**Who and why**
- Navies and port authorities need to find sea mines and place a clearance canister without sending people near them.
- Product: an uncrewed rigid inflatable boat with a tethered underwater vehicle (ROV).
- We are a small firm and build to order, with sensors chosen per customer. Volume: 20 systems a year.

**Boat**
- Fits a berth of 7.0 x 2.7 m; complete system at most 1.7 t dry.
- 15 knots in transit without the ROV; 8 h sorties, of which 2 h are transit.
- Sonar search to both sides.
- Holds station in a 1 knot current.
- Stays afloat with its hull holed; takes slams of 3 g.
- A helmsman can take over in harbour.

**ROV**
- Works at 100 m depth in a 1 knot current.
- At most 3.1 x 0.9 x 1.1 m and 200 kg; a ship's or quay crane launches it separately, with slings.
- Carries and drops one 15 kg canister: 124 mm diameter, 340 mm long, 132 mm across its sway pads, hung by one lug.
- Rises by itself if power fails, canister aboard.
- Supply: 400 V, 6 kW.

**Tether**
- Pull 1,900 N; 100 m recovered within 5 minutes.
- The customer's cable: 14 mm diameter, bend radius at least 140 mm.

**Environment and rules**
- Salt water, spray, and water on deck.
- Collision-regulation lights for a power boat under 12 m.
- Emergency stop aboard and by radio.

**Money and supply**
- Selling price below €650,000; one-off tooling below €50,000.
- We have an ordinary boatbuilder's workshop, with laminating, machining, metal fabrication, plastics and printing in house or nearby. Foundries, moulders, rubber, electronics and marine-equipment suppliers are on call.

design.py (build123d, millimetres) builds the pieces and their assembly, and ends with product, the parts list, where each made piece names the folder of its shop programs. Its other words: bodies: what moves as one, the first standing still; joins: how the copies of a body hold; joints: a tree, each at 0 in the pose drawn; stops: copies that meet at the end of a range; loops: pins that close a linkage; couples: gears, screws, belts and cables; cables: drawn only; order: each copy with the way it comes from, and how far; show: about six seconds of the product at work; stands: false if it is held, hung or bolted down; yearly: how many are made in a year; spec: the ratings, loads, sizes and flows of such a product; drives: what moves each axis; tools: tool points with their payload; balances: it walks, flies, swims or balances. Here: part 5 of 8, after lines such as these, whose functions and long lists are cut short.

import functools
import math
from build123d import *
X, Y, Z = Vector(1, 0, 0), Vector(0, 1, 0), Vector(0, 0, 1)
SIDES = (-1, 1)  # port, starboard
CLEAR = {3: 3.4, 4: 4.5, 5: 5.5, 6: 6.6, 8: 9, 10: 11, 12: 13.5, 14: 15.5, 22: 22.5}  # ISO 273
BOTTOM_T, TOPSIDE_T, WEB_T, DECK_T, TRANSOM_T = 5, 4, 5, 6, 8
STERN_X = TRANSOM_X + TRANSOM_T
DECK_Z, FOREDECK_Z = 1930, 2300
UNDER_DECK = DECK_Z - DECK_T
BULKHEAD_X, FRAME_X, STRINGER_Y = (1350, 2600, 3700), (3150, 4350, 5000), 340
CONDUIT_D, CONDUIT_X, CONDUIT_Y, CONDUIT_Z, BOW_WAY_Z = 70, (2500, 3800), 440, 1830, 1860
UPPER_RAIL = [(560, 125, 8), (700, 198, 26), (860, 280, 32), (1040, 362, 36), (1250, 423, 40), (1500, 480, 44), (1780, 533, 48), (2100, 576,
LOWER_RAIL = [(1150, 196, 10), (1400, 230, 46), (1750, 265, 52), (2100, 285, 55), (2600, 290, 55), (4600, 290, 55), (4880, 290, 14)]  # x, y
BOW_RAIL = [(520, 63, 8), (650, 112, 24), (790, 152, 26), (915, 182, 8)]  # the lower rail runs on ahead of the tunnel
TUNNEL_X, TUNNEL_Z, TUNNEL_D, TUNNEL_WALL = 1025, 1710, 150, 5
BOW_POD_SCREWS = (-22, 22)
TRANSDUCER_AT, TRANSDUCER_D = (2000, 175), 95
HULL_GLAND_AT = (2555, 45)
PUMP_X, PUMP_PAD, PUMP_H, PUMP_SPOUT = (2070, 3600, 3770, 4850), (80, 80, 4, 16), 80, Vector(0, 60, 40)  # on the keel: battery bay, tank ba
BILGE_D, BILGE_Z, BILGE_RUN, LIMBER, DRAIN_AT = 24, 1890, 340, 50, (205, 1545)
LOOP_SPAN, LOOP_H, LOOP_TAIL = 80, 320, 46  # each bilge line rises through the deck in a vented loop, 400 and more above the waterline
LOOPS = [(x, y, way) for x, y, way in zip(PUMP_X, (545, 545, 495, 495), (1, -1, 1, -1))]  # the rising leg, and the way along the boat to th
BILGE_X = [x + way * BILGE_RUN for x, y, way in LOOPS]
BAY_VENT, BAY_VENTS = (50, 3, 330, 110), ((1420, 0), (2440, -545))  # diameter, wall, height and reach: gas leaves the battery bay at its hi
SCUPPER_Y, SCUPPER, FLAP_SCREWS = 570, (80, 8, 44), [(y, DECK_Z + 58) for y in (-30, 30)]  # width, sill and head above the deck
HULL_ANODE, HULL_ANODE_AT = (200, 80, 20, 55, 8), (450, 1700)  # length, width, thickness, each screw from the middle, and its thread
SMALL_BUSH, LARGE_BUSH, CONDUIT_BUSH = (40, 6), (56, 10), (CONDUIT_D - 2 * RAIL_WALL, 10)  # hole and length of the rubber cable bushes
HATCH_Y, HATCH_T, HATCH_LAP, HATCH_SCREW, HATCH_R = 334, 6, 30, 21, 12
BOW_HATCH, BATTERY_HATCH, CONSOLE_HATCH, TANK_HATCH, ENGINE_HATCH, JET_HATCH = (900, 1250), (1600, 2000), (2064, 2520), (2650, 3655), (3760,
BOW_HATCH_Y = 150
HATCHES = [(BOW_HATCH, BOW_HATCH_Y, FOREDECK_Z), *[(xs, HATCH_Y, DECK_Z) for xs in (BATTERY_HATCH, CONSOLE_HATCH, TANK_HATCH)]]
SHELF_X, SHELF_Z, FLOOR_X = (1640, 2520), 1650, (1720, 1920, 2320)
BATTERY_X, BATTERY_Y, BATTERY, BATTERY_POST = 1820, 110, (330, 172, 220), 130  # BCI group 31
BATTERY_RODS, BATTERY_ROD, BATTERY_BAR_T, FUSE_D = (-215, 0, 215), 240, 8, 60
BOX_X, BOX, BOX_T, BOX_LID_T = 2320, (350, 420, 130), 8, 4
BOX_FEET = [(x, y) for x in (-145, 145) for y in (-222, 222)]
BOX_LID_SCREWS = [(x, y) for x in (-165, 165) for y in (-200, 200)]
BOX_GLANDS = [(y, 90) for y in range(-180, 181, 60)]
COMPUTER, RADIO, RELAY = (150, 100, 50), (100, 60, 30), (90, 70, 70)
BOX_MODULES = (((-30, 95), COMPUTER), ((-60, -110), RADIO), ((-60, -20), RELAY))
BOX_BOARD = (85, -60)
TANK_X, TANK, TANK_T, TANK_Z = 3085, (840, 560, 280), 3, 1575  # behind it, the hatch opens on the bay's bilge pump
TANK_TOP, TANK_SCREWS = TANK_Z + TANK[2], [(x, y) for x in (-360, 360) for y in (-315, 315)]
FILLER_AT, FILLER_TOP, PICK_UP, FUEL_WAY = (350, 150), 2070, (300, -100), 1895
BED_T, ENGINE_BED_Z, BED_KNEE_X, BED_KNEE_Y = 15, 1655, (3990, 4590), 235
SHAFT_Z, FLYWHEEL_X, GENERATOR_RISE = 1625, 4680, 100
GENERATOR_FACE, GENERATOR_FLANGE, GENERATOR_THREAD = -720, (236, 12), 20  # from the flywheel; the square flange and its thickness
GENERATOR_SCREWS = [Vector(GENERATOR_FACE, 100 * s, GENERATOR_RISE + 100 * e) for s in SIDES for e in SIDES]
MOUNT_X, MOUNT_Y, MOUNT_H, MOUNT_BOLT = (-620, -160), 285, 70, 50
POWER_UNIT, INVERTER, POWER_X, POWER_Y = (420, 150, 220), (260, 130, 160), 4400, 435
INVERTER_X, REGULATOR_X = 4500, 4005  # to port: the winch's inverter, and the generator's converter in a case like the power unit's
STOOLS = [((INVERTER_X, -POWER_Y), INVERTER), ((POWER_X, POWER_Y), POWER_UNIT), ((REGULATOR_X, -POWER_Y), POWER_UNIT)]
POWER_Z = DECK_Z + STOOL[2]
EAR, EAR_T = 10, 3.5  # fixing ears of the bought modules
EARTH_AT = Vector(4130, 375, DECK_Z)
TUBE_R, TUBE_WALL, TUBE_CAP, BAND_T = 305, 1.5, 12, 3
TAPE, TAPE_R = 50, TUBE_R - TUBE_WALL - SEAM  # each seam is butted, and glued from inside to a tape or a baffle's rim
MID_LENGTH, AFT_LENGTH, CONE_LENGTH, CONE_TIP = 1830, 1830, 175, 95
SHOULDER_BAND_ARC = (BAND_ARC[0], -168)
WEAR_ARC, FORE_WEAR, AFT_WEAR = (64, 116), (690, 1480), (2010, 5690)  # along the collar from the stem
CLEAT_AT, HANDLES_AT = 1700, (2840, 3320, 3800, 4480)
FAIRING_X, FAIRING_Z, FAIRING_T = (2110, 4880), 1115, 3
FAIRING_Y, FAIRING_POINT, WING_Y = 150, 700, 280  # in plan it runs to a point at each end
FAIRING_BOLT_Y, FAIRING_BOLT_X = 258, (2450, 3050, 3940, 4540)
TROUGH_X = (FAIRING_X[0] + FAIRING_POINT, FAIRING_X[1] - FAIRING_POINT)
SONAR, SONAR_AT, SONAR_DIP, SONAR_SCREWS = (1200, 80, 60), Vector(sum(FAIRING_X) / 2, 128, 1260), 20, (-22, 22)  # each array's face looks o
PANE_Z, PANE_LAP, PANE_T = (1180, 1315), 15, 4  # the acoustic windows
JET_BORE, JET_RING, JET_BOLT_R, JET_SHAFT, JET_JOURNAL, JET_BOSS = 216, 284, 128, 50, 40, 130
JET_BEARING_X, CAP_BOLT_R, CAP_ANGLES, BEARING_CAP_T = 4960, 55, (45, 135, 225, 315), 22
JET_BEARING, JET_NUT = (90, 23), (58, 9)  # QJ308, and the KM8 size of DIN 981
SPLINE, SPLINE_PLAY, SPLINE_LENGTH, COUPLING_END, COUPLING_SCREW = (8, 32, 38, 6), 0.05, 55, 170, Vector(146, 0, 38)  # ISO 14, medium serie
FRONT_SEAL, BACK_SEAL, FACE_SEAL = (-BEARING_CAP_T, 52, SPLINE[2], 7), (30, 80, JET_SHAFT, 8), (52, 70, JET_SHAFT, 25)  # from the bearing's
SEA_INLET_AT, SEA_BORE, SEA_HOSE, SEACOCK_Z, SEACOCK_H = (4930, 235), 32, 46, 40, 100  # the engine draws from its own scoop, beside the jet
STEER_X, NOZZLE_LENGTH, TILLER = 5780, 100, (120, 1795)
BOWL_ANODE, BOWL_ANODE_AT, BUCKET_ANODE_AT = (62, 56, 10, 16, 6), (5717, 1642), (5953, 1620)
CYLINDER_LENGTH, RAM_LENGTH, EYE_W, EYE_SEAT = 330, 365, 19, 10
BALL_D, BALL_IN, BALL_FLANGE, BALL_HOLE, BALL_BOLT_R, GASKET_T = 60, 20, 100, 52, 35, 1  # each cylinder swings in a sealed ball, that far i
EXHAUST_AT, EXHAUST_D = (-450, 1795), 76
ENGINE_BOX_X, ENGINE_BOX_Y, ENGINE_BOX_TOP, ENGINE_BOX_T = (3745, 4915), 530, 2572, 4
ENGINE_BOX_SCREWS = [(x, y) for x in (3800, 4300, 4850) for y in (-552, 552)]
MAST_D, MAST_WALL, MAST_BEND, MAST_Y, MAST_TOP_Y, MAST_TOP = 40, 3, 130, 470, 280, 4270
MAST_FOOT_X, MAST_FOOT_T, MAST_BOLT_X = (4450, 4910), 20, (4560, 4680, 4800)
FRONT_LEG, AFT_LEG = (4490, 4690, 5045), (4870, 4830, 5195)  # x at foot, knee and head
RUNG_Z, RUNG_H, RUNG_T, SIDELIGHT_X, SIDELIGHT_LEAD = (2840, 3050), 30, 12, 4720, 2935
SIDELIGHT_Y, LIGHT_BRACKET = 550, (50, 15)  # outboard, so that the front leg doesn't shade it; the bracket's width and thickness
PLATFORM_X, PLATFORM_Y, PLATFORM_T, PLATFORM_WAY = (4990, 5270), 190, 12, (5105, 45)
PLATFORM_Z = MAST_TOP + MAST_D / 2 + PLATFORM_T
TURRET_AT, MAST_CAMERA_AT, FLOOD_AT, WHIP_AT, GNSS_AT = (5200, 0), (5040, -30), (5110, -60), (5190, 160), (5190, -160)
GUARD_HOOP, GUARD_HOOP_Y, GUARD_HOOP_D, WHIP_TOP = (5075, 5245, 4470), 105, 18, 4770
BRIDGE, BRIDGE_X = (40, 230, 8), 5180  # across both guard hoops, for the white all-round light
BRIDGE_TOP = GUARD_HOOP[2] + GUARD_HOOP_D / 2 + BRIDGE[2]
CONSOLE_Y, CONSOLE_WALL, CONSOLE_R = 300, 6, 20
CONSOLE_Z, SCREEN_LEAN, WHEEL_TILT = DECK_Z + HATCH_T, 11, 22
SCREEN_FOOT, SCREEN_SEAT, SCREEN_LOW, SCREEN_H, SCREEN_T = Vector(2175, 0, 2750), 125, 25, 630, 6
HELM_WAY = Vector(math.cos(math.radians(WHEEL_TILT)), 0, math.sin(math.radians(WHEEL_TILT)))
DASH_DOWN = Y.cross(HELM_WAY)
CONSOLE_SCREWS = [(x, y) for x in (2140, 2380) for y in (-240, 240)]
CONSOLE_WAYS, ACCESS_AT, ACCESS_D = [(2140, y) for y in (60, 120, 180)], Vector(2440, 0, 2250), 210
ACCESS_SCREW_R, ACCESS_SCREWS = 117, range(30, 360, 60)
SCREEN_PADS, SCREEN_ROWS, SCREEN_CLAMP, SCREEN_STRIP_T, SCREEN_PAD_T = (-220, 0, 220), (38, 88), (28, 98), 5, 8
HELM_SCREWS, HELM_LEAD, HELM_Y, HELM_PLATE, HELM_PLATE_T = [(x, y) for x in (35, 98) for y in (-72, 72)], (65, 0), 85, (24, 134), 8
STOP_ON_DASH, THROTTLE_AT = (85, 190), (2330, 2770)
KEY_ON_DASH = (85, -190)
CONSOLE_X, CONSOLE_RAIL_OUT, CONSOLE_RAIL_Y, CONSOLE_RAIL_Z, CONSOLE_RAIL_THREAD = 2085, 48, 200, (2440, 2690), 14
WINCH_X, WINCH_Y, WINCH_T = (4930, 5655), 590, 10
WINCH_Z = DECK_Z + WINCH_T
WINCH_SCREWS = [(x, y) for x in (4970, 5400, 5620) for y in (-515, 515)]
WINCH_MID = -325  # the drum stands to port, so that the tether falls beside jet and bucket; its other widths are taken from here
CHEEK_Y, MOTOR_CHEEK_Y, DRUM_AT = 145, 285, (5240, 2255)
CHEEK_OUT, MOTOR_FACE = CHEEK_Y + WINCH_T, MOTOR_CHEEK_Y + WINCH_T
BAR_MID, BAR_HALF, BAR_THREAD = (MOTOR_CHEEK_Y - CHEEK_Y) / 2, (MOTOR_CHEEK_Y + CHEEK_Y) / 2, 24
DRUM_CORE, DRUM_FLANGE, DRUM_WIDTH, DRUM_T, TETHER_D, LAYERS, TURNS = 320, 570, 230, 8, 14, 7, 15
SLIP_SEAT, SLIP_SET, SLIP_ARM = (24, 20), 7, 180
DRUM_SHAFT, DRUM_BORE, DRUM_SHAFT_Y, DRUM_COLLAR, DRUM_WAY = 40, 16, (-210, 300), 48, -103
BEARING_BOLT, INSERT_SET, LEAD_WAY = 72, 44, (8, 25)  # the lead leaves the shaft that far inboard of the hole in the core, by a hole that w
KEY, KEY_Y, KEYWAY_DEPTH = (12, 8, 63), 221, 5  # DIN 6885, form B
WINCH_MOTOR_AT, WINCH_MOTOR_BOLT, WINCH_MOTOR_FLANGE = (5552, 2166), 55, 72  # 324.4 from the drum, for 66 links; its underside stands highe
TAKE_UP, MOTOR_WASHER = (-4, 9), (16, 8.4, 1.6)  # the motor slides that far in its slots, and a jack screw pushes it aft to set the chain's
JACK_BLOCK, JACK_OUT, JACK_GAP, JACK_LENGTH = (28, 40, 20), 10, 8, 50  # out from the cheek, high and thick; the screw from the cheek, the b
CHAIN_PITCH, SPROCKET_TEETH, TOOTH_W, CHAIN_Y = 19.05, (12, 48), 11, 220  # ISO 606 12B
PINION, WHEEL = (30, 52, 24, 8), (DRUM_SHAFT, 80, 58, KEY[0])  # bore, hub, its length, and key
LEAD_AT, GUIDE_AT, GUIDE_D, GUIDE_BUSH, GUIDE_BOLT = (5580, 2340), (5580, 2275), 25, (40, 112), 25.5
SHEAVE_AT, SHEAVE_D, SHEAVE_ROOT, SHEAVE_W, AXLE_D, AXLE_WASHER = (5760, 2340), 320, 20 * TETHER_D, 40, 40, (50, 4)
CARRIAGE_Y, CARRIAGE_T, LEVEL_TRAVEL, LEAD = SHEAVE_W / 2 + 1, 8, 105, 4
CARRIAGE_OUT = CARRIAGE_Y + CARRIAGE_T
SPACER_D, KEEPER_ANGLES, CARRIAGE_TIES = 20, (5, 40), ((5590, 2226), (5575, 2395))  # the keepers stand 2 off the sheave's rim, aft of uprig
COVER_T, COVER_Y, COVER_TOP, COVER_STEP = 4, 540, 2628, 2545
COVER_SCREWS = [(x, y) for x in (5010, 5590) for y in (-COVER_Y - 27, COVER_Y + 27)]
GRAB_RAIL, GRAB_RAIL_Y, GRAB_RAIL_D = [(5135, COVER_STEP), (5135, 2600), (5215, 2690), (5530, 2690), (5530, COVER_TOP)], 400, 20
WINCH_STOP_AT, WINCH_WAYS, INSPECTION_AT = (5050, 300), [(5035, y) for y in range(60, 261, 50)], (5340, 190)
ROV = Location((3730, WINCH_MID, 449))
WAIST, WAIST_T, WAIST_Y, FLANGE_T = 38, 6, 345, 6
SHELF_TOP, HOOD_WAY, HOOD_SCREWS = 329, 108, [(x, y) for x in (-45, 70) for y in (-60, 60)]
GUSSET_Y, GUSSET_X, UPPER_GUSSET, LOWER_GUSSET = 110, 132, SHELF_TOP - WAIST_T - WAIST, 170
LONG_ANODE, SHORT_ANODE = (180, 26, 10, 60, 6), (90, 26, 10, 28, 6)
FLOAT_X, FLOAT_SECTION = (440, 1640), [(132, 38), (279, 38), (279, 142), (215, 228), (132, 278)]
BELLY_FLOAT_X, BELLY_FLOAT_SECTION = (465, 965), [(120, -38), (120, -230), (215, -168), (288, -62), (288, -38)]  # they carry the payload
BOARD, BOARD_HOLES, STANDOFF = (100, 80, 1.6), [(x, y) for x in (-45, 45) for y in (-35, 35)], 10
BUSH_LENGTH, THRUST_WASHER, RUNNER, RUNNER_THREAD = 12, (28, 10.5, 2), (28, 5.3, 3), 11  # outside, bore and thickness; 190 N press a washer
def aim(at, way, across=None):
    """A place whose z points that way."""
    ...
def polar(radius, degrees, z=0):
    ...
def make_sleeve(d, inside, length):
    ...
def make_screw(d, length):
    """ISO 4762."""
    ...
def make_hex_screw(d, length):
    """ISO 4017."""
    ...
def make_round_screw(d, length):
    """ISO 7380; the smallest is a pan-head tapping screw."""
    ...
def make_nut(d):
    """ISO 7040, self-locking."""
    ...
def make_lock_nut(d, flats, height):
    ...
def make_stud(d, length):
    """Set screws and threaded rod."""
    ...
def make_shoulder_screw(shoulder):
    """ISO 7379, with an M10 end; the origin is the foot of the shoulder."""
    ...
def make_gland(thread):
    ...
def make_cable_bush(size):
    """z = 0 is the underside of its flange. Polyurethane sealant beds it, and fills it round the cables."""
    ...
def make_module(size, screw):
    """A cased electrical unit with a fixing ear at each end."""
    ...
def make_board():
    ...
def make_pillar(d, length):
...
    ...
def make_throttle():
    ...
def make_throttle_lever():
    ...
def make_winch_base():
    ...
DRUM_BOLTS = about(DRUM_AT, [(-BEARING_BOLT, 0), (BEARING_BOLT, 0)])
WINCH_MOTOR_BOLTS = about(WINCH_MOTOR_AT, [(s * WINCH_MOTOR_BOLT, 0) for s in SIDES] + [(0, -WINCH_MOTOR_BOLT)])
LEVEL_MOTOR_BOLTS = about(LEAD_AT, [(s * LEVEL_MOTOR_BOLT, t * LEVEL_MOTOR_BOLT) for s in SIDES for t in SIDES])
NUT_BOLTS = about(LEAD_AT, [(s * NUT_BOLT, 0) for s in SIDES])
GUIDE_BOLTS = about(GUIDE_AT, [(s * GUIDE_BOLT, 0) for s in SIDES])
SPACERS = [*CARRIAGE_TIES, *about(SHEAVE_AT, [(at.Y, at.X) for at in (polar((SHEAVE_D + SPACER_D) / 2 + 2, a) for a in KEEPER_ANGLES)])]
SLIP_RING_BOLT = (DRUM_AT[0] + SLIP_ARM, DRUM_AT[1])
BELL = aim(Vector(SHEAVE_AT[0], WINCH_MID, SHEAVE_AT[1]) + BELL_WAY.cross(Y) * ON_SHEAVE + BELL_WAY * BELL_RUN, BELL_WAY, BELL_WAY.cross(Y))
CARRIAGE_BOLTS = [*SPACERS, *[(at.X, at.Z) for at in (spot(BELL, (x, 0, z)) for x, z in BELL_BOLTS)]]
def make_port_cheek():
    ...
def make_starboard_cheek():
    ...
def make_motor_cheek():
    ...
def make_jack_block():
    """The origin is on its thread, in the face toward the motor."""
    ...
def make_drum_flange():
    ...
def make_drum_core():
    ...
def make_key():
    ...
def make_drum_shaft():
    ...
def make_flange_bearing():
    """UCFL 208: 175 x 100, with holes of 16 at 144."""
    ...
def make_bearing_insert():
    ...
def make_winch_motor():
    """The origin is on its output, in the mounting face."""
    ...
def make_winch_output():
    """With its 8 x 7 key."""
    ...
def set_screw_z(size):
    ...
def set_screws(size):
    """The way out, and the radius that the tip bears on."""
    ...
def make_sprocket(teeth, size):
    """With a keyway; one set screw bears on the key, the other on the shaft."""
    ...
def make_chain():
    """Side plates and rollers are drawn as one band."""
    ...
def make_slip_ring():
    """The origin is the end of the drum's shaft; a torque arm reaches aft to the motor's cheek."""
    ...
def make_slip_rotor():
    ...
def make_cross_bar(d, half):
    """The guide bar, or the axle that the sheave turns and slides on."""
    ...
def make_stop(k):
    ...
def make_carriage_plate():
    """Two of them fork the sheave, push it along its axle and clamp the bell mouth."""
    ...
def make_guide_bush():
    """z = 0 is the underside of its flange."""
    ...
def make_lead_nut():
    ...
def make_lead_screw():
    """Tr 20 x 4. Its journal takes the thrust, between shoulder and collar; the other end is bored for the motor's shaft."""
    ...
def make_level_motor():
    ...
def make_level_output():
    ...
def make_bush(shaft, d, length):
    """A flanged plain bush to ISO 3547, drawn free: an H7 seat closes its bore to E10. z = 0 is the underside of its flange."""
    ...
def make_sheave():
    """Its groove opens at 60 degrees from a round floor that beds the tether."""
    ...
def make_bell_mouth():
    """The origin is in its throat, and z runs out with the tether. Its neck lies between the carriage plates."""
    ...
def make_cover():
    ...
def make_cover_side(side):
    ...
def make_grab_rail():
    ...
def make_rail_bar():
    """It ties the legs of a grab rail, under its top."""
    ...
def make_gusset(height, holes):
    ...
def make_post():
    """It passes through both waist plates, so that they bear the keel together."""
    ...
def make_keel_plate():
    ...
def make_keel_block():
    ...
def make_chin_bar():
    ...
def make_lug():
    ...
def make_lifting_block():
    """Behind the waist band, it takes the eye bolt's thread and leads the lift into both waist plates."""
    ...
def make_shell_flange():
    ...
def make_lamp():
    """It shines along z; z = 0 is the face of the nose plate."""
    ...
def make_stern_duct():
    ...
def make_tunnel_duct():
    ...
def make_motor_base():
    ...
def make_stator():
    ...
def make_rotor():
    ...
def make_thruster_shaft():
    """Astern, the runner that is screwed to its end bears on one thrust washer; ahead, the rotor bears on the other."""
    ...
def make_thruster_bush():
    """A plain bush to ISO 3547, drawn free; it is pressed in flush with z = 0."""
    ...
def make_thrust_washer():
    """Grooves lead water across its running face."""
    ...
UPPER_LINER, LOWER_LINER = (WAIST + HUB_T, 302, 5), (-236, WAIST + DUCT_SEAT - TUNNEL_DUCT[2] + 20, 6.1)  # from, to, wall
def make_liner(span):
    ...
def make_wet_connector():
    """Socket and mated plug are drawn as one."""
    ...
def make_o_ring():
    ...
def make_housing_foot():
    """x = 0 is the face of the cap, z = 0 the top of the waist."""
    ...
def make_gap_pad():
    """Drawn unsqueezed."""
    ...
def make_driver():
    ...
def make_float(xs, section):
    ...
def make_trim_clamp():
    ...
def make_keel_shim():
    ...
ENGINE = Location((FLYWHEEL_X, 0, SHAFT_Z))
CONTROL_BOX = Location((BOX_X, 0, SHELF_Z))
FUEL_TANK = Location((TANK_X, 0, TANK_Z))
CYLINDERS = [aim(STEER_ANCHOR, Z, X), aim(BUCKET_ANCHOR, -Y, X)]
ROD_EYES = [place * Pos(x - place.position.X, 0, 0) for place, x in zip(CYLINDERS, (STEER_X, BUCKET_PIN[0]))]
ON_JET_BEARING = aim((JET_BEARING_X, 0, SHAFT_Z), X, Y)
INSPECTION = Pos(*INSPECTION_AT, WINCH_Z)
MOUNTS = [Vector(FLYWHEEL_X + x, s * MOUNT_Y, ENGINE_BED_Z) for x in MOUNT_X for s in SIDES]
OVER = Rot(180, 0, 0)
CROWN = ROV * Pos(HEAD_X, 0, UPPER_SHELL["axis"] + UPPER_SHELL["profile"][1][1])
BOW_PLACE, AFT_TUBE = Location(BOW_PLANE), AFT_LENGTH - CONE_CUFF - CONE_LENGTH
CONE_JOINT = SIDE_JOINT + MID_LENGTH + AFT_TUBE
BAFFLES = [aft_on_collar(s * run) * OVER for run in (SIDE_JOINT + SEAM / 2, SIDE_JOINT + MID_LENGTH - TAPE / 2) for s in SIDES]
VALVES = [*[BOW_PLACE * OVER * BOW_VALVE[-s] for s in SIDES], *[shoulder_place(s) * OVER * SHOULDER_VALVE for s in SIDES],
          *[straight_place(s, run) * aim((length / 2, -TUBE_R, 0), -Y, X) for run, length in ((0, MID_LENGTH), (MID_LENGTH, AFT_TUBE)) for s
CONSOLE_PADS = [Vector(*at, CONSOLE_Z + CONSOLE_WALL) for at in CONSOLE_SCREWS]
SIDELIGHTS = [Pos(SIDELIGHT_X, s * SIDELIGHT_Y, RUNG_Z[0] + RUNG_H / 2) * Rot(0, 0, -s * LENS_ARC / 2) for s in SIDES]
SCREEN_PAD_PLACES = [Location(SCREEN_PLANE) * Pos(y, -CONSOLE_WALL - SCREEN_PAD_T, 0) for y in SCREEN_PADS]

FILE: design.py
PANEL_NUTS = [aim(DASH.from_local_coords((*STOP_ON_DASH, -CONSOLE_WALL)), -HELM_WAY), aim((THROTTLE_AT[0], CONSOLE_WALL - CONSOLE_Y, THROTTLE_AT[1]), Y, DASH_DOWN),
              aim(DASH.from_local_coords((*KEY_ON_DASH, -CONSOLE_WALL)), -HELM_WAY), aim((*WINCH_STOP_AT, COVER_STEP - COVER_T), -Z)]
SMALL_BUSHES = [aim((BULKHEAD_X[0] - WEB_T, 0, BOW_WAY_Z), -X), aim((BULKHEAD_X[2], PICK_UP[1], FUEL_WAY), X),
                *[aim((FRONT_LEG[0], s * MAST_Y, ENGINE_BOX_TOP - ENGINE_BOX_T), -Z) for s in SIDES], CROWN,
                ROV * aim((HOOD_WAY, 0, SHELF_TOP - WAIST_T), -Z)]
LARGE_BUSHES = [Pos(TANK_X + FILLER_AT[0], FILLER_AT[1], DECK_Z + HATCH_T), Pos(*PLATFORM_WAY, PLATFORM_Z)]
COUPLERS = [*[Vector(*at, CONSOLE_Z) for at in CONSOLE_WAYS], *[Vector(*at, WINCH_Z) for at in WINCH_WAYS]]
BATTERY_TOP = SHELF_Z + BATTERY[2]


def across_winch(at, y, side=1):
    """On a cross axis of the winch: z to that side, y up."""
    return aim((at[0], WINCH_MID + y, at[1]), Y * side, X * -side)


def on_waist(x, side, out=0, z=0):
    return ROV * aim((x, side * (WAIST_Y + out), z), Y * side, X * -side)


def inside_bottom(x, y, out=0):
    point, normal = on_bottom(x, y, out)
    return aim(point, -normal, X - normal * normal.X)


SPROCKETS = [(across_winch(WINCH_MOTOR_AT, CHAIN_Y), PINION), (across_winch(DRUM_AT, CHAIN_Y), WHEEL)]
SEA_INLET = inside_bottom(*SEA_INLET_AT)
SEACOCK = SEA_INLET * Pos(0, 0, SEACOCK_Z)
THROTTLE = aim((THROTTLE_AT[0], -CONSOLE_Y, THROTTLE_AT[1]), -Y, DASH_DOWN)
JACK = aim((WINCH_MOTOR_AT[0] - WINCH_MOTOR_FLANGE - JACK_GAP, WINCH_MID + MOTOR_FACE + JACK_OUT, WINCH_MOTOR_AT[1]), -X, Y)

if __name__ == "__main__":
    stringer, side_frame, backing_pad, engine_bed, tank_bed = make_stringer(), make_side_frame(), make_backing_pad(), make_engine_bed(), make_tank_bed()
    shoulder, shoulder_underside, shoulder_tape = make_bent_panel(SHOULDER_FORM, SHOULDER_VALVE), make_bent_panel(SHOULDER_FORM), make_seam_tape(SHOULDER_FORM)
    bow_tape = make_seam_tape(BOW_FORM[1])
    mid_chamber, aft_chamber, baffle, stern_cone = make_straight_chamber(MID_LENGTH), make_straight_chamber(AFT_TUBE), make_cone(BAFFLE), make_cone(STERN_CONE)
    valve, handle, cleat_pad, cleat = make_valve(), make_handle(), make_cleat_pad(), make_cleat()
    fairing, fairing_frame, sole, fairing_wall, wing, pane = make_fairing(), make_fairing_frame(), make_fairing_sole(), make_fairing_wall(), make_fairing_wing(), make_sonar_pane()
    shoulder_carrier, side_carrier = make_shoulder_carrier(), make_side_carrier()
    sonar_array, tank_end, battery, pump = make_sonar_array(), make_tank_end(), make_battery(), make_bilge_pump()
    mount, case, ram, ball_socket = make_engine_mount(), make_cylinder_case(), make_cylinder_rod(), make_ball_socket()
    ball_seal, rod_seal, socket_gasket, coupler, console_rail = make_ball_seal(), make_rod_seal(), make_socket_gasket(), make_deck_coupler(), make_console_rail()
    pump_pad, stool, flap, drain_plug, access_hatch, rail_washer = make_pump_pad(), make_stool(), make_scupper_flap(), make_drain_plug(), make_access_hatch(), make_sleeve(24, 8.4, 2)
    engine_box_end, doubler, mast_foot, guard_hoop, sidelight = make_engine_box_end(), make_mast_doubler(), make_mast_foot(), make_guard_hoop(), make_sidelight()
    low_rung, high_rung, stop_button, grab_rail = make_rung(RUNG_Z[0]), make_rung(RUNG_Z[1]), make_stop_button(), make_grab_rail()
    light_bracket = make_light_bracket()
    drum_flange, flange_bearing, insert, carriage_plate = make_drum_flange(), make_flange_bearing(), make_bearing_insert(), make_carriage_plate()
    spacer, axle_washer = make_sleeve(SPACER_D, CLEAR[8], 2 * CARRIAGE_Y), make_sleeve(AXLE_WASHER[0], CLEAR[8], AXLE_WASHER[1])
    board, pillar, driver, gap_pad = make_board(), make_pillar(3, STANDOFF), make_driver(), make_gap_pad()
    bed_knee, coaming_side, coaming_end, battery_liner = make_bed_knee(), make_coaming(COAMING_SIDE), make_coaming(COAMING_END), make_battery_liner()
    screen_pad = make_screen_plate([0], SCREEN_PAD_T, 6)
    vented_loop, battery_vent, lifting_block, keel_shim = make_vented_loop(), make_battery_vent(), make_lifting_block(), make_keel_shim()
    thruster_bush, thrust_washer, runner = make_thruster_bush(), make_thrust_washer(), make_sleeve(*RUNNER)
    post, keel_plate, keel_block, lug, eye_bolt, lamp, shell_flange = make_post(), make_keel_plate(), make_keel_block(), make_lug(), make_eye_bolt(), make_lamp(), make_shell_flange()
    upper_gusset, lower_gusset, trim_clamp = make_gusset(UPPER_GUSSET, 3), make_gusset(LOWER_GUSSET, 2), make_trim_clamp()
    stern_duct, tunnel_duct, motor_base, stator, rotor, shaft = make_stern_duct(), make_tunnel_duct(), make_motor_base(), make_stator(), make_rotor(), make_thruster_shaft()
    upper_liner, lower_liner, o_ring, housing_foot, wet_connector = make_liner(UPPER_LINER), make_liner(LOWER_LINER), make_o_ring(), make_housing_foot(), make_wet_connector()
    foam, belly_foam, chin_bar = make_float(FLOAT_X, FLOAT_SECTION), make_float(BELLY_FLOAT_X, BELLY_FLOAT_SECTION), make_chin_bar()
    assembly = Compound(children=[
        Location() * make_bottom_plate(-1),  # Port bottom plate-1
        Location() * make_bottom_plate(1),  # Starboard bottom plate-1
        Location() * make_topside(-1),  # Port topside-1
        Location() * make_topside(1),  # Starboard topside-1
        Location() * make_transom(),  # Transom-1
        *[Pos(0, s * STRINGER_Y, 0) * stringer for s in SIDES],  # Stringer
        Location() * make_bulkhead(BULKHEAD_X[0], FOREDECK_Z - DECK_T),  # Bow bulkhead-1
        Location() * make_bulkhead(BULKHEAD_X[1]),  # Tank bulkhead-1
        Location() * make_bulkhead(BULKHEAD_X[2]),  # Engine bulkhead-1
        *[Pos(x, 0, 0) * Rot(0, 0, 90 - 90 * s) * side_frame for x in FRAME_X for s in SIDES],  # Side frame
        aim((CONDUIT_X[0], CONDUIT_Y, CONDUIT_Z), X) * make_conduit(),  # Conduit-1
        *[aim((x, CONDUIT_Y, CONDUIT_Z), X * s) * make_cable_bush(CONDUIT_BUSH) for x, s in zip(CONDUIT_X, SIDES)],  # Conduit grommet
        Location() * make_floor(FLOOR_X[0]),  # Fore floor-1
        Location() * make_floor(FLOOR_X[1]),  # Middle floor-1
        Location() * make_floor(FLOOR_X[2]),  # Aft floor-1
        *[pump_place(x) * pump_pad for x in PUMP_X],  # Pump pad
        Location() * make_shelf(),  # Battery shelf-1
        Pos(BATTERY_X, 0, SHELF_Z) * make_battery_frame(),  # Battery frame-1
        *[Pos(BATTERY_X, s * BATTERY_Y, SHELF_Z) * battery_liner for s in SIDES],  # Battery liner
        *[Pos(TANK_X, y, TANK_TOP) * tank_bed for x, y in TANK_SCREWS[:2]],  # Tank bed
        *[Pos(ENGINE_BED_X, s * MOUNT_Y, ENGINE_BED_Z) * engine_bed for s in SIDES],  # Engine bed
        *[Pos(x, 0, 0) * Rot(0, 0, 90 - 90 * s) * bed_knee for s in SIDES for x in BED_KNEE_X],  # Bed knee
        *[inside_bottom(x, s * FAIRING_BOLT_Y) * backing_pad for s in SIDES for x in FAIRING_BOLT_X],  # Backing pad
        Pos(TUNNEL_X, 0, TUNNEL_Z) * make_tunnel(),  # Bow tunnel-1
        Location() * make_spray_rail(UPPER_RAIL, -1),  # Port upper spray rail-1
        Location() * make_spray_rail(UPPER_RAIL, 1),  # Starboard upper spray rail-1
        Location() * make_spray_rail(LOWER_RAIL, -1),  # Port lower spray rail-1
        Location() * make_spray_rail(LOWER_RAIL, 1),  # Starboard lower spray rail-1
        Location() * make_rail_side(UPPER_RAIL, -1),  # Port upper rail side-1
        Location() * make_rail_side(UPPER_RAIL, 1),  # Starboard upper rail side-1
        Location() * make_rail_side(LOWER_RAIL, -1),  # Port lower rail side-1
        Location() * make_rail_side(LOWER_RAIL, 1),  # Starboard lower rail side-1
        Location() * make_spray_rail(BOW_RAIL, -1),  # Port bow spray rail-1
        Location() * make_spray_rail(BOW_RAIL, 1),  # Starboard bow spray rail-1
        Location() * make_rail_side(BOW_RAIL, -1),  # Port bow rail side-1
        Location() * make_rail_side(BOW_RAIL, 1),  # Starboard bow rail side-1
        Location() * make_intake(),  # Jet intake-1
        Location() * make_deck(),  # Deck-1
        *[aim((*at, UNDER_DECK), -Z, Y) * backing_pad for at in WINCH_SCREWS],  # Backing pad
        *[Pos(sum(ENGINE_HATCH) / 2, s * (HATCH_Y + WEB_T / 2), DECK_Z) * coaming_side for s in SIDES],  # Coaming side
        *[Pos(x + e * WEB_T / 2, 0, DECK_Z) * Rot(0, 0, 90) * coaming_end for x, e in zip(ENGINE_HATCH, SIDES)],  # Coaming end
        Pos(EARTH_AT) * make_earth_boss(),  # Earth boss-1
        *[Pos(*at, POWER_Z) * stool for at, size in STOOLS],  # Stool
        Pos(EARTH_AT + Z * 18) * make_nut(8),  # Earth nut-1
        Location() * make_foredeck(),  # Foredeck-1
        bow_carrier_place() * make_bow_carrier(),  # Bow carrier-1
        *[shoulder_carrier_place(s) * shoulder_carrier for s in SIDES],  # Shoulder carrier
        *[side_carrier_place(s) * side_carrier for s in SIDES],  # Side carrier
        Pos(0, 0, FOREDECK_Z) * make_hatch(BOW_HATCH, BOW_HATCH_Y),  # Bow hatch-1
        Pos(0, 0, DECK_Z) * make_hatch(BATTERY_HATCH, HATCH_Y),  # Battery hatch-1
        Pos(0, 0, DECK_Z) * make_hatch(CONSOLE_HATCH, HATCH_Y),  # Console hatch-1
        Pos(0, 0, DECK_Z) * make_hatch(TANK_HATCH, HATCH_Y),  # Tank hatch-1
        Pos(0, 0, FOREDECK_Z) * make_hatch_seal(BOW_HATCH, BOW_HATCH_Y),  # Bow hatch seal-1
        Pos(0, 0, DECK_Z) * make_hatch_seal(BATTERY_HATCH, HATCH_Y),  # Battery hatch seal-1
        Pos(0, 0, DECK_Z) * make_hatch_seal(CONSOLE_HATCH, HATCH_Y),  # Console hatch seal-1
        Pos(0, 0, DECK_Z) * make_hatch_seal(TANK_HATCH, HATCH_Y),  # Tank hatch seal-1
        Pos(0, 0, DECK_Z) * make_hatch_seal(JET_HATCH, HATCH_Y),  # Winch base seal-1
        *[Pos(*at, z + HATCH_T) * make_round_screw(6, 12) for xs, y, z in HATCHES for at in hatch_screws(xs, y)],  # Hatch screw
        *[place * make_cable_bush(SMALL_BUSH) for place in SMALL_BUSHES],  # Small grommet
        *[place * make_cable_bush(LARGE_BUSH) for place in LARGE_BUSHES],  # Large grommet
        Location() * make_bezel(-1),  # Port tunnel bezel-1
        Location() * make_bezel(1),  # Starboard tunnel bezel-1
        Pos(TUNNEL_X, 0, TUNNEL_Z) * make_bow_pod(),  # Bow thruster pod-1
        aim((TUNNEL_X, -45, TUNNEL_Z), -Y, Z) * make_bow_propeller(),  # Bow propeller-1
        *[Pos(TUNNEL_X, y, TUNNEL_Z + TUNNEL_D / 2) * make_screw(8, 20) for y in BOW_POD_SCREWS],  # Pod screw
        inside_bottom(TRANSDUCER_AT[0], -TRANSDUCER_AT[1], BOTTOM_T) * OVER * make_transducer(),  # Keel transducer-1
        inside_bottom(TRANSDUCER_AT[0], -TRANSDUCER_AT[1], -0.03) * make_lock_nut(24, 36, 10),  # Transducer nut-1
        *[pump_place(x) * pump for x in PUMP_X],  # Bilge pump
        *[bilge_outlet(x) * make_outlet(BILGE_D) for x in BILGE_X],  # Bilge outlet
        *[Pos(x + way * LOOP_SPAN / 2, y, DECK_Z) * vented_loop for x, y, way in LOOPS],  # Vented loop
        *[Pos(*at, DECK_Z) * battery_vent for at in BAY_VENTS],  # Battery vent
        *[aim((STERN_X, s * DRAIN_AT[0], DRAIN_AT[1]), X) * drain_plug for s in SIDES],  # Drain plug
        *[Pos(STERN_X, s * SCUPPER_Y, 0) * flap for s in SIDES],  # Scupper flap
        *[aim(at + X * 4, X) * make_round_screw(6, 12) for at in flap_screws()],  # Flap screw
        *[hull_anode(s) * make_anode(HULL_ANODE) for s in SIDES],  # Hull anode
        *[aim(at + X * HULL_ANODE[2], X) * make_screw(8, 40) for at in hull_anode_screws()],  # Hull anode screw
        *[Pos(at) * coupler for at in COUPLERS],  # Deck coupler
        inside_bottom(*HULL_GLAND_AT, BOTTOM_T) * OVER * make_gland(14),  # Hull gland-1
        inside_bottom(*HULL_GLAND_AT, -0.03) * make_lock_nut(12, 17, 8),  # Gland nut-1
        aim((STERN_X, *EXHAUST_AT), X) * make_outlet(EXHAUST_D),  # Exhaust outlet-1
        *[aim((SONAR_AT.X, 0, 0), Z, X * s) * Pos(-SONAR_AT.X, 0, 0) * fairing for s in SIDES],  # Keel fairing
        *[Pos(SONAR_AT.X + e * (SONAR[0] + DECK_T) / 2, 0, 0) * fairing_frame for e in SIDES],  # Fairing frame
        *[aim((x, 0, FAIRING_Z), Z, X * e) * sole for x, e in zip(TROUGH_X, SIDES)],  # Fairing sole
        *[wall_place(e, s) * fairing_wall for e in SIDES for s in SIDES],  # Fairing wall
        *[wing_place(e, s) * wing for e in SIDES for s in SIDES],  # Fairing wing
        *[Pos(0, s * (FAIRING_Y - FAIRING_T - PANE_T / 2), 0) * pane for s in SIDES],  # Sonar pane
        *[sonar_place(s) * sonar_array for s in SIDES],  # Sonar array
        *[sonar_place(s) * aim(at + way * DECK_T, way) * make_screw(8, 20) for at, way in sonar_screws() for s in SIDES],  # Array screw
        Pos(SONAR_AT.X, 0, FAIRING_Z + FAIRING_T) * make_transceiver(),  # Positioning transceiver-1
        *[aim(at + (SONAR_AT.X, 0, FAIRING_Z), -Z) * make_round_screw(6, 16) for at in usbl_screws()],  # Transceiver screw
        *[aim(*on_bottom(x, s * FAIRING_BOLT_Y, BOTTOM_T + FAIRING_T)) * make_round_screw(8, 20) for s in SIDES for x in FAIRING_BOLT_X],  # Fairing screw
        BOW_PLACE * OVER * make_bent_panel(BOW_FORM[1], BOW_VALVE[1]),  # Port bow chamber-1
        BOW_PLACE * OVER * make_bent_panel(BOW_FORM[-1], BOW_VALVE[-1]),  # Starboard bow chamber-1
        BOW_PLACE * make_bent_panel(BOW_FORM[-1]),  # Port bow underside-1
        BOW_PLACE * make_bent_panel(BOW_FORM[1]),  # Starboard bow underside-1
        *[place * bow_tape for place in (BOW_PLACE * OVER, BOW_PLACE)],  # Bow tape
        *[shoulder_place(s) * OVER * shoulder for s in SIDES],  # Shoulder chamber
        *[shoulder_place(s) * shoulder_underside for s in SIDES],  # Shoulder underside
        *[shoulder_place(s) * shoulder_tape for s in SIDES],  # Shoulder tape
        *[straight_place(s, 0) * mid_chamber for s in SIDES],  # Mid chamber
        *[straight_place(s, MID_LENGTH) * aft_chamber for s in SIDES],  # Aft chamber
        *[place * baffle for place in BAFFLES],  # Collar baffle
        *[aft_on_collar(s * CONE_JOINT) * stern_cone for s in SIDES],  # Stern cone
        *[aft_on_collar(s * (CONE_JOINT - TAPE / 2)) * make_sleeve(2 * TAPE_R, 2 * (TAPE_R - TUBE_WALL), TAPE) for s in SIDES],  # Cone tape
        *[place * valve for place in VALVES],  # Air valve
        Location() * make_bow_band(),  # Bow rubbing band-1
        Location() * make_wrap(BENDS[1][1] + 0.2, SIDE_JOINT - 0.2, SHOULDER_BAND_ARC, True, -1),  # Port shoulder band-1
        Location() * make_wrap(BENDS[1][1] + 0.2, SIDE_JOINT - 0.2, SHOULDER_BAND_ARC, True),  # Starboard shoulder band-1
        Location() * make_side_band(-1),  # Port side band-1
        Location() * make_side_band(1),  # Starboard side band-1
        Location() * make_skirt(-1),  # Port skirt-1
        Location() * make_skirt(1),  # Starboard skirt-1
        Location() * make_wrap(*FORE_WEAR, WEAR_ARC, False, -1),  # Port fore tread-1
        Location() * make_wrap(*FORE_WEAR, WEAR_ARC),  # Starboard fore tread-1
        Location() * make_wrap(*AFT_WEAR, WEAR_ARC, False, -1),  # Port aft tread-1
        Location() * make_wrap(*AFT_WEAR, WEAR_ARC),  # Starboard aft tread-1
        *[round_collar(s * run, 90, TUBE_R + BAND_T) * handle for s in SIDES for run in HANDLES_AT],  # Grab handle
        *[round_collar(s * CLEAT_AT, 90, TUBE_R) * cleat_pad for s in SIDES],  # Cleat pad
        *[round_collar(s * CLEAT_AT, 90, TUBE_R + 20) * cleat for s in SIDES],  # Cleat
        Location() * make_bow_pad(),  # Bow fairlead-1
        FUEL_TANK * make_tank_body(),  # Tank body-1
        *[FUEL_TANK * Pos(x, 0, 0) * tank_end for x in (-TANK[0] / 2, TANK[0] / 2 - TANK_T)],  # Tank end
        FUEL_TANK * make_tank_baffle(),  # Tank baffle-1
        FUEL_TANK * Pos(0, 0, TANK[2]) * make_tank_top(),  # Tank top-1
        FUEL_TANK * Pos(*PICK_UP, TANK[2] + DECK_T) * make_pick_up(),  # Fuel pick-up-1
        FUEL_TANK * Pos(*FILLER_AT, TANK[2] + DECK_T) * make_filler(),  # Fuel filler-1
        *[FUEL_TANK * Pos(*at, TANK[2] + DECK_T) * make_screw(8, 20) for at in TANK_SCREWS],  # Tank screw
        *[Pos(BATTERY_X, s * BATTERY_Y, SHELF_Z) * battery for s in SIDES],  # Battery
        *[Pos(BATTERY_X, y, SHELF_Z + 1 + BATTERY_ROD) * make_stud(6, BATTERY_ROD) for y in BATTERY_RODS],  # Battery rod
        Pos(BATTERY_X, 0, BATTERY_TOP) * make_battery_bar(),  # Battery bar-1
        *[Pos(BATTERY_X, y, BATTERY_TOP + BATTERY_BAR_T) * make_nut(6) for y in BATTERY_RODS],  # Battery nut
        Pos(BATTERY_X + BATTERY_POST, BATTERY_Y, BATTERY_TOP) * make_fuse_block(),  # Fuse block-1
        CONTROL_BOX * make_box_body(),  # Control box-1
        CONTROL_BOX * Pos(0, 0, BOX[2]) * make_box_lid(),  # Control box lid-1
        *[CONTROL_BOX * Pos(*at, BOX[2] + BOX_LID_T) * make_screw(4, 12) for at in BOX_LID_SCREWS],  # Lid screw
        *[CONTROL_BOX * Pos(*at, 4) * make_screw(6, 10) for at in BOX_FEET],  # Box screw
        *[CONTROL_BOX * aim((e * BOX[0] / 2, *at), X * e) * make_gland(BOX_T) for e in SIDES for at in BOX_GLANDS],  # Box gland
        CONTROL_BOX * Pos(*BOX_MODULES[0][0], BOX_T) * make_module(COMPUTER, 4),  # Master computer-1
        CONTROL_BOX * Pos(*BOX_MODULES[1][0], BOX_T) * make_module(RADIO, 4),  # Radio-1
        CONTROL_BOX * Pos(*BOX_MODULES[2][0], BOX_T) * make_module(RELAY, 4),  # Safety relay-1
        *[CONTROL_BOX * Pos(at + Z * EAR_T) * make_screw(4, 8) for at in box_module_screws()],  # Module screw
        CONTROL_BOX * Pos(*BOX_BOARD, BOX_T + STANDOFF) * board,  # Control board-1
        *[CONTROL_BOX * Pos(at) * pillar for at in box_board_holes()],  # Board pillar
        *[CONTROL_BOX * Pos(at + Z * (STANDOFF + BOARD[2])) * make_screw(3, 6) for at in box_board_holes()],  # Board screw
        Pos(POWER_X, POWER_Y, POWER_Z) * make_module(POWER_UNIT, 6),  # Power unit-1
        Pos(INVERTER_X, -POWER_Y, POWER_Z) * make_module(INVERTER, 6),  # Winch inverter-1
        Pos(REGULATOR_X, -POWER_Y, POWER_Z) * make_module(POWER_UNIT, 6),  # Generator converter-1
        *[Pos(at + Z * EAR_T) * make_screw(6, 10) for at in power_screws()],  # Power screw
        *[Pos(at) * mount for at in MOUNTS],  # Engine mount
        *[Pos(at + Vector(s * MOUNT_BOLT, 0, 5)) * make_screw(10, 20) for at in MOUNTS for s in SIDES],  # Mount screw
        *[Pos(at + Z * (MOUNT_H + 15)) * make_nut(12) for at in MOUNTS],  # Mount nut
        ENGINE * make_engine(),  # Engine-1
        ENGINE * make_generator(),  # Generator-1
        *[ENGINE * aim(at - X * GENERATOR_FLANGE[1], -X) * make_screw(10, 30) for at in GENERATOR_SCREWS],  # Generator screw
        ENGINE * make_coupling(),  # Flywheel coupling-1

        ENGINE * Pos(COUPLING_SCREW.X, 0, SPLINE[2] / 2 - 4 * SPLINE_PLAY + 20) * make_stud(10, 20),  # Coupling screw-1
        ON_JET_BEARING * make_shaft_seal(FACE_SEAL),  # Jet face seal-1
        ON_JET_BEARING * make_shaft_seal(BACK_SEAL),  # Back lip seal-1
        ON_JET_BEARING * make_shaft_seal(FRONT_SEAL),  # Front lip seal-1
        ON_JET_BEARING * make_sleeve(JET_BEARING[0], 65.1, JET_BEARING[1]),  # Jet bearing outer ring-1
        ON_JET_BEARING * make_sleeve(65, JET_JOURNAL - 0.012, JET_BEARING[1]),  # Jet bearing inner ring-1
        ON_JET_BEARING * Pos(0, 0, -JET_NUT[1]) * make_sleeve(JET_NUT[0], JET_JOURNAL, JET_NUT[1]),  # Jet shaft nut-1
        ON_JET_BEARING * Pos(0, 0, -BEARING_CAP_T) * make_bearing_cap(),  # Jet bearing cap-1
        *[aim(at - X * BEARING_CAP_T, -X) * make_screw(8, 40) for at in CAP_BOLTS],  # Cap screw
        Pos(NIPPLE_AT) * make_nipple(),  # Grease nipple-1
        SEA_INLET * make_sea_inlet(),  # Sea inlet-1
        SEA_INLET * Pos(0, 0, -BOTTOM_T) * OVER * make_inlet_scoop(),  # Inlet scoop-1
        SEACOCK * make_seacock(),  # Seacock-1
        Pos(0, 0, SHAFT_Z) * make_jet_shaft(),  # Jet shaft-1
        aim((5568, 0, SHAFT_Z), X) * make_impeller(),  # Impeller-1
        Location() * make_jet_bowl(),  # Stator bowl-1
        *[aim(at + X * 12, X) * make_screw(10, 30) for at in JET_BOLTS],  # Bowl screw
        Pos(STEER_X, 0, SHAFT_Z) * make_nozzle(),  # Steering nozzle-1
        Location() * make_bucket(),  # Reverse bucket-1
        *[place * make_anode(BOWL_ANODE) for place in BOWL_ANODES],  # Bowl anode
        BUCKET_ANODE * make_anode(SHORT_ANODE),  # Bucket anode-1
        *[place * Pos(0, 0, BOWL_ANODE[2]) * make_round_screw(6, 20) for place in (*BOWL_ANODE_SCREWS, *BUCKET_ANODE_SCREWS)],  # Jet anode screw
        *[place * case for place in CYLINDERS],  # Cylinder
        *[place * ram for place in ROD_EYES],  # Cylinder rod
        *[place * rod_seal for place in CYLINDERS],  # Rod seal
        *[place * ball_socket for place in CYLINDERS],  # Ball socket
        *[place * ball_seal for place in CYLINDERS],  # Ball seal
        *[place * socket_gasket for place in CYLINDERS],  # Socket gasket
        *[place * aim(at, X) * make_screw(6, 20) for place in CYLINDERS for at in ball_bolts(BALL_IN + TRANSOM_T)],  # Socket screw
        *[place * Pos(0, 0, -EYE_SEAT) * make_shoulder_screw(2 * EYE_SEAT) for place in ROD_EYES],  # Rod pin
        Location() * make_engine_box(),  # Engine box-1
        *[Pos(x, 0, 0) * engine_box_end for x in (ENGINE_BOX_X[0], ENGINE_BOX_X[1] - COVER_T)],  # Engine box end
        *[Pos(*at, DECK_Z + ENGINE_BOX_T) * make_screw(6, 10) for at in ENGINE_BOX_SCREWS],  # Engine box screw
        Location() * make_engine_lid(),  # Engine lid-1
        *[Pos(0, s * MAST_Y, ENGINE_BOX_TOP - ENGINE_BOX_T) * doubler for s in SIDES],  # Mast doubler
        *[Pos(0, s * MAST_Y, ENGINE_BOX_TOP) * mast_foot for s in SIDES],  # Mast foot
        *[Pos(at + Z * MAST_FOOT_T) * make_round_screw(8, 40) for at in mast_bolts()],  # Mast screw
        Location() * make_hoop(FRONT_LEG),  # Front mast hoop-1
        Location() * make_hoop(AFT_LEG),  # Aft mast hoop-1
        *[Pos(0, s * MAST_Y, 0) * low_rung for s in SIDES],  # Low rung
        *[Pos(0, s * MAST_Y, 0) * high_rung for s in SIDES],  # High rung
        *[Pos(SIDELIGHT_X, s * SIDELIGHT_Y, RUNG_Z[0] + RUNG_H / 2) * Rot(0, 0, 90 - 90 * s) * light_bracket for s in SIDES],  # Light bracket
        Location() * make_platform(),  # Mast platform-1
        *[Pos(0, s * GUARD_HOOP_Y, 0) * guard_hoop for s in SIDES],  # Turret guard
        Pos(*TURRET_AT, PLATFORM_Z) * make_turret(),  # Thermal camera-1
        Pos(*MAST_CAMERA_AT, PLATFORM_Z) * make_mast_camera(),  # Mast camera-1
        Pos(*FLOOD_AT, PLATFORM_Z - PLATFORM_T) * OVER * make_floodlight(),  # Floodlight-1
        Pos(*WHIP_AT, PLATFORM_Z) * make_whip(),  # Whip antenna-1
        Pos(*GNSS_AT, PLATFORM_Z) * make_gnss_antenna(),  # Satellite antenna-1
        Pos(BRIDGE_X, 0, BRIDGE_TOP) * make_light_bridge(),  # Light bridge-1
        Pos(BRIDGE_X, 0, BRIDGE_TOP) * make_all_round_light(),  # All-round light-1
        *[place * sidelight for place in SIDELIGHTS],  # Sidelight
        SIDELIGHTS[0] * make_sidelight(lens=True),  # Port lens-1
        SIDELIGHTS[1] * make_sidelight(lens=True),  # Starboard lens-1
        Location() * make_console(),  # Console-1
        *[place * access_hatch for place in (Location(ACCESS), INSPECTION)],  # Access hatch
        *[INSPECTION * Pos(polar(ACCESS_SCREW_R, a, 6)) * make_screw(3, 12) for a in ACCESS_SCREWS],  # Inspection screw
        *[Pos(CONSOLE_X, s * CONSOLE_RAIL_Y, 0) * console_rail for s in SIDES],  # Console rail
        *[aim(at + X * CONSOLE_WALL, X) * rail_washer for at in console_rail_feet()],  # Console rail washer
        *[aim(at + X * (CONSOLE_WALL + 2), X) * make_screw(8, 20) for at in console_rail_feet()],  # Console rail screw
        Location(DASH) * Pos(*KEY_ON_DASH, 0) * make_key_switch(),  # Key switch-1
        *[Location(ACCESS) * Pos(polar(ACCESS_SCREW_R, a, 6)) * make_round_screw(2.9, 13) for a in ACCESS_SCREWS],  # Access screw
        *[Pos(at) * backing_pad for at in CONSOLE_PADS],  # Backing pad
        *[aim(at - X * TRANSOM_T, -X, Y) * backing_pad for at in hull_anode_screws()],  # Backing pad
        *[aim((*at, DECK_Z), -Z) * make_screw(8, 25) for at in CONSOLE_SCREWS],  # Console screw
        Location(SCREEN_PLANE) * make_windscreen(),  # Windscreen-1
        Location(SCREEN_PLANE) * Pos(0, SCREEN_T, 0) * make_screen_plate(SCREEN_PADS, SCREEN_STRIP_T, CLEAR[6]),  # Screen strip-1
        *[place * screen_pad for place in SCREEN_PAD_PLACES],  # Screen pad
        *[aim(at + SCREEN_PLANE.y_dir * (SCREEN_T + SCREEN_STRIP_T), SCREEN_PLANE.y_dir) * make_round_screw(6, 25) for at in screen_screws()],  # Screen screw
        Location(DASH) * make_helm(),  # Helm-1
        Location(DASH) * make_wheel(),  # Steering wheel-1
        *[Location(DASH) * Pos(*at, 6) * make_round_screw(6, 20) for at in HELM_SCREWS],  # Helm screw
        Location(DASH) * Pos(0, 0, -CONSOLE_WALL) * make_helm_plate(),  # Helm plate-1
        THROTTLE * make_throttle(),  # Throttle-1
        THROTTLE * make_throttle_lever(),  # Throttle lever-1
        *[place * stop_button for place in (Location(DASH) * Pos(*STOP_ON_DASH, 0), Pos(*WINCH_STOP_AT, COVER_STEP))],  # Stop button
        *[place * make_lock_nut(22, 27, 6) for place in PANEL_NUTS],  # Panel nut
        Location() * make_winch_base(),  # Winch base-1
        Pos(0, WINCH_MID - CHEEK_Y - WINCH_T / 2, 0) * make_port_cheek(),  # Port cheek-1
        Pos(0, WINCH_MID + CHEEK_Y + WINCH_T / 2, 0) * make_starboard_cheek(),  # Starboard cheek-1
        Pos(0, WINCH_MID + MOTOR_CHEEK_Y + WINCH_T / 2, 0) * make_motor_cheek(),  # Motor cheek-1
        *[Pos(*at, WINCH_Z) * make_screw(8, 30) for at in WINCH_SCREWS],  # Winch screw
        across_winch(DRUM_AT, 0) * make_drum_shaft(),  # Drum shaft-1
        across_winch(DRUM_AT, -DRUM_WIDTH / 2) * make_drum_core(),  # Drum core-1
        *[across_winch(DRUM_AT, s * DRUM_WIDTH / 2, s) * drum_flange for s in SIDES],  # Drum flange
        *[across_winch(DRUM_AT, s * CHEEK_OUT, s) * flange_bearing for s in SIDES],  # Drum bearing
        *[across_winch(DRUM_AT, s * CHEEK_OUT, s) * insert for s in SIDES],  # Drum bearing insert
        *[across_winch(DRUM_AT, s * CHEEK_OUT, s) * aim((0, DRUM_SHAFT / 2 + 10, INSERT_SET), Y) * make_stud(8, 10) for s in SIDES],  # Set screw
        *[across_winch(at, s * CHEEK_Y, -s) * make_hex_screw(14, 45) for s in SIDES for at in DRUM_BOLTS],  # Bearing screw
        *[across_winch(at, s * (CHEEK_OUT + 15), s) * make_nut(14) for s in SIDES for at in DRUM_BOLTS],  # Bearing nut
        across_winch(WINCH_MOTOR_AT, MOTOR_FACE, -1) * make_winch_motor(),  # Winch motor-1
        across_winch(WINCH_MOTOR_AT, MOTOR_FACE, -1) * make_winch_output(),  # Winch motor shaft-1
        *[across_winch(at, MOTOR_CHEEK_Y, -1) * make_sleeve(*MOTOR_WASHER) for at in WINCH_MOTOR_BOLTS],  # Winch motor washer
        *[across_winch(at, MOTOR_CHEEK_Y - MOTOR_WASHER[2], -1) * make_screw(8, 25) for at in WINCH_MOTOR_BOLTS],  # Winch motor screw
        JACK * make_jack_block(),  # Jack block-1
        JACK * Pos(0, 0, JACK_LENGTH - JACK_GAP) * make_hex_screw(8, JACK_LENGTH),  # Jack screw-1
        JACK * Pos(0, 0, JACK_BLOCK[2]) * make_lock_nut(8, 13, 6.8),  # Jack nut-1
        SPROCKETS[0][0] * make_sprocket(SPROCKET_TEETH[0], PINION),  # Small sprocket-1
        SPROCKETS[1][0] * make_sprocket(SPROCKET_TEETH[1], WHEEL),  # Chain wheel-1
        across_winch(DRUM_AT, KEY_Y) * Pos(0, DRUM_SHAFT / 2 - KEYWAY_DEPTH, 0) * make_key(),  # Drum key-1
        *[place * aim(way * (seat + 10) + Z * set_screw_z(size), way) * make_stud(8, 10) for place, size in SPROCKETS for way, seat in set_screws(size)],  # Set screw
        Pos(0, WINCH_MID + CHAIN_Y, 0) * make_chain(),  # Chain-1
        across_winch(DRUM_AT, DRUM_SHAFT_Y[1]) * make_slip_ring(),  # Slip ring-1
        across_winch(DRUM_AT, DRUM_SHAFT_Y[1]) * make_slip_rotor(),  # Slip ring rotor-1
        across_winch(DRUM_AT, DRUM_SHAFT_Y[1] - SLIP_SET) * aim((SLIP_SEAT[0] / 2 - 0.07 + 8, 0, 0), X) * make_stud(6, 8),  # Slip ring set screw-1
        across_winch(SLIP_RING_BOLT, DRUM_SHAFT_Y[1] + 14) * make_screw(8, 30),  # Slip ring screw-1
        across_winch(GUIDE_AT, BAR_MID) * make_cross_bar(GUIDE_D, BAR_HALF),  # Guide bar-1
        across_winch(SHEAVE_AT, BAR_MID) * make_cross_bar(AXLE_D, BAR_HALF + WINCH_T),  # Sheave axle-1
        *[across_winch(SHEAVE_AT, BAR_MID + s * (BAR_HALF + WINCH_T), s) * axle_washer for s in SIDES],  # Axle washer
        *[across_winch(at, BAR_MID + s * (BAR_HALF + WINCH_T + out), s) * make_screw(8, 25) for s in SIDES for at, out in ((GUIDE_AT, 0), (SHEAVE_AT, AXLE_WASHER[1]))],  # Guide screw
        across_winch(GUIDE_AT, MOTOR_CHEEK_Y, -1) * make_stop(0),  # Long stop-1
        across_winch(GUIDE_AT, -CHEEK_Y) * make_stop(1),  # Short stop-1
        *[Pos(0, WINCH_MID + s * (CARRIAGE_Y + CARRIAGE_T / 2), 0) * carriage_plate for s in SIDES],  # Carriage plate
        *[across_winch(at, -CARRIAGE_Y) * spacer for at in SPACERS],  # Carriage spacer
        *[across_winch(at, -CARRIAGE_OUT, -1) * make_screw(8, 70) for at in CARRIAGE_BOLTS],  # Carriage screw
        *[across_winch(at, CARRIAGE_OUT) * make_nut(8) for at in CARRIAGE_BOLTS],  # Carriage nut
        BELL * make_bell_mouth(),  # Bell mouth-1
        across_winch(GUIDE_AT, CARRIAGE_OUT) * make_guide_bush(),  # Guide bush-1
        across_winch(LEAD_AT, CARRIAGE_OUT) * make_lead_nut(),  # Lead nut-1
        *[across_winch(at, CARRIAGE_OUT + 8) * make_screw(5, 16) for at in (*NUT_BOLTS, *GUIDE_BOLTS)],  # Nut screw
        across_winch(SHEAVE_AT, 0) * make_sheave(),  # Sheave-1
        across_winch(LEAD_AT, BAR_MID, -1) * make_lead_screw(),  # Lead screw-1
        *[across_winch(LEAD_AT, -y, -s) * make_bush(12, 16, 4) for y, s in zip((CHEEK_Y, CHEEK_OUT), SIDES)],  # Lead screw bush
        across_winch(LEAD_AT, -CHEEK_OUT - 2.2, -1) * make_sleeve(28, 11.96, 11),  # Lead screw collar-1
        across_winch(LEAD_AT, MOTOR_FACE, -1) * make_level_motor(),  # Level wind motor-1
        across_winch(LEAD_AT, MOTOR_FACE, -1) * make_level_output(),  # Level wind motor shaft-1
        *[across_winch(at, MOTOR_FACE + 6) * make_screw(4, 16) for at in LEVEL_MOTOR_BOLTS],  # Level motor screw
        Pos(LEAD_AT[0], WINCH_MID + MOTOR_CHEEK_Y - 12, LEAD_AT[1] + 9.5) * make_stud(5, 6),  # Lead set screw-1
        Location() * make_cover(),  # Winch cover-1
        Location() * make_cover_side(-1),  # Port cover side-1
        Location() * make_cover_side(1),  # Starboard cover side-1
        *[Pos(*at, WINCH_Z + COVER_T) * make_screw(6, 12) for at in COVER_SCREWS],  # Cover screw
        *[Pos(0, s * GRAB_RAIL_Y, 0) * grab_rail for s in SIDES],  # Grab rail
        *[Pos(0, s * GRAB_RAIL_Y, 0) * make_rail_bar() for s in SIDES],  # Rail bar
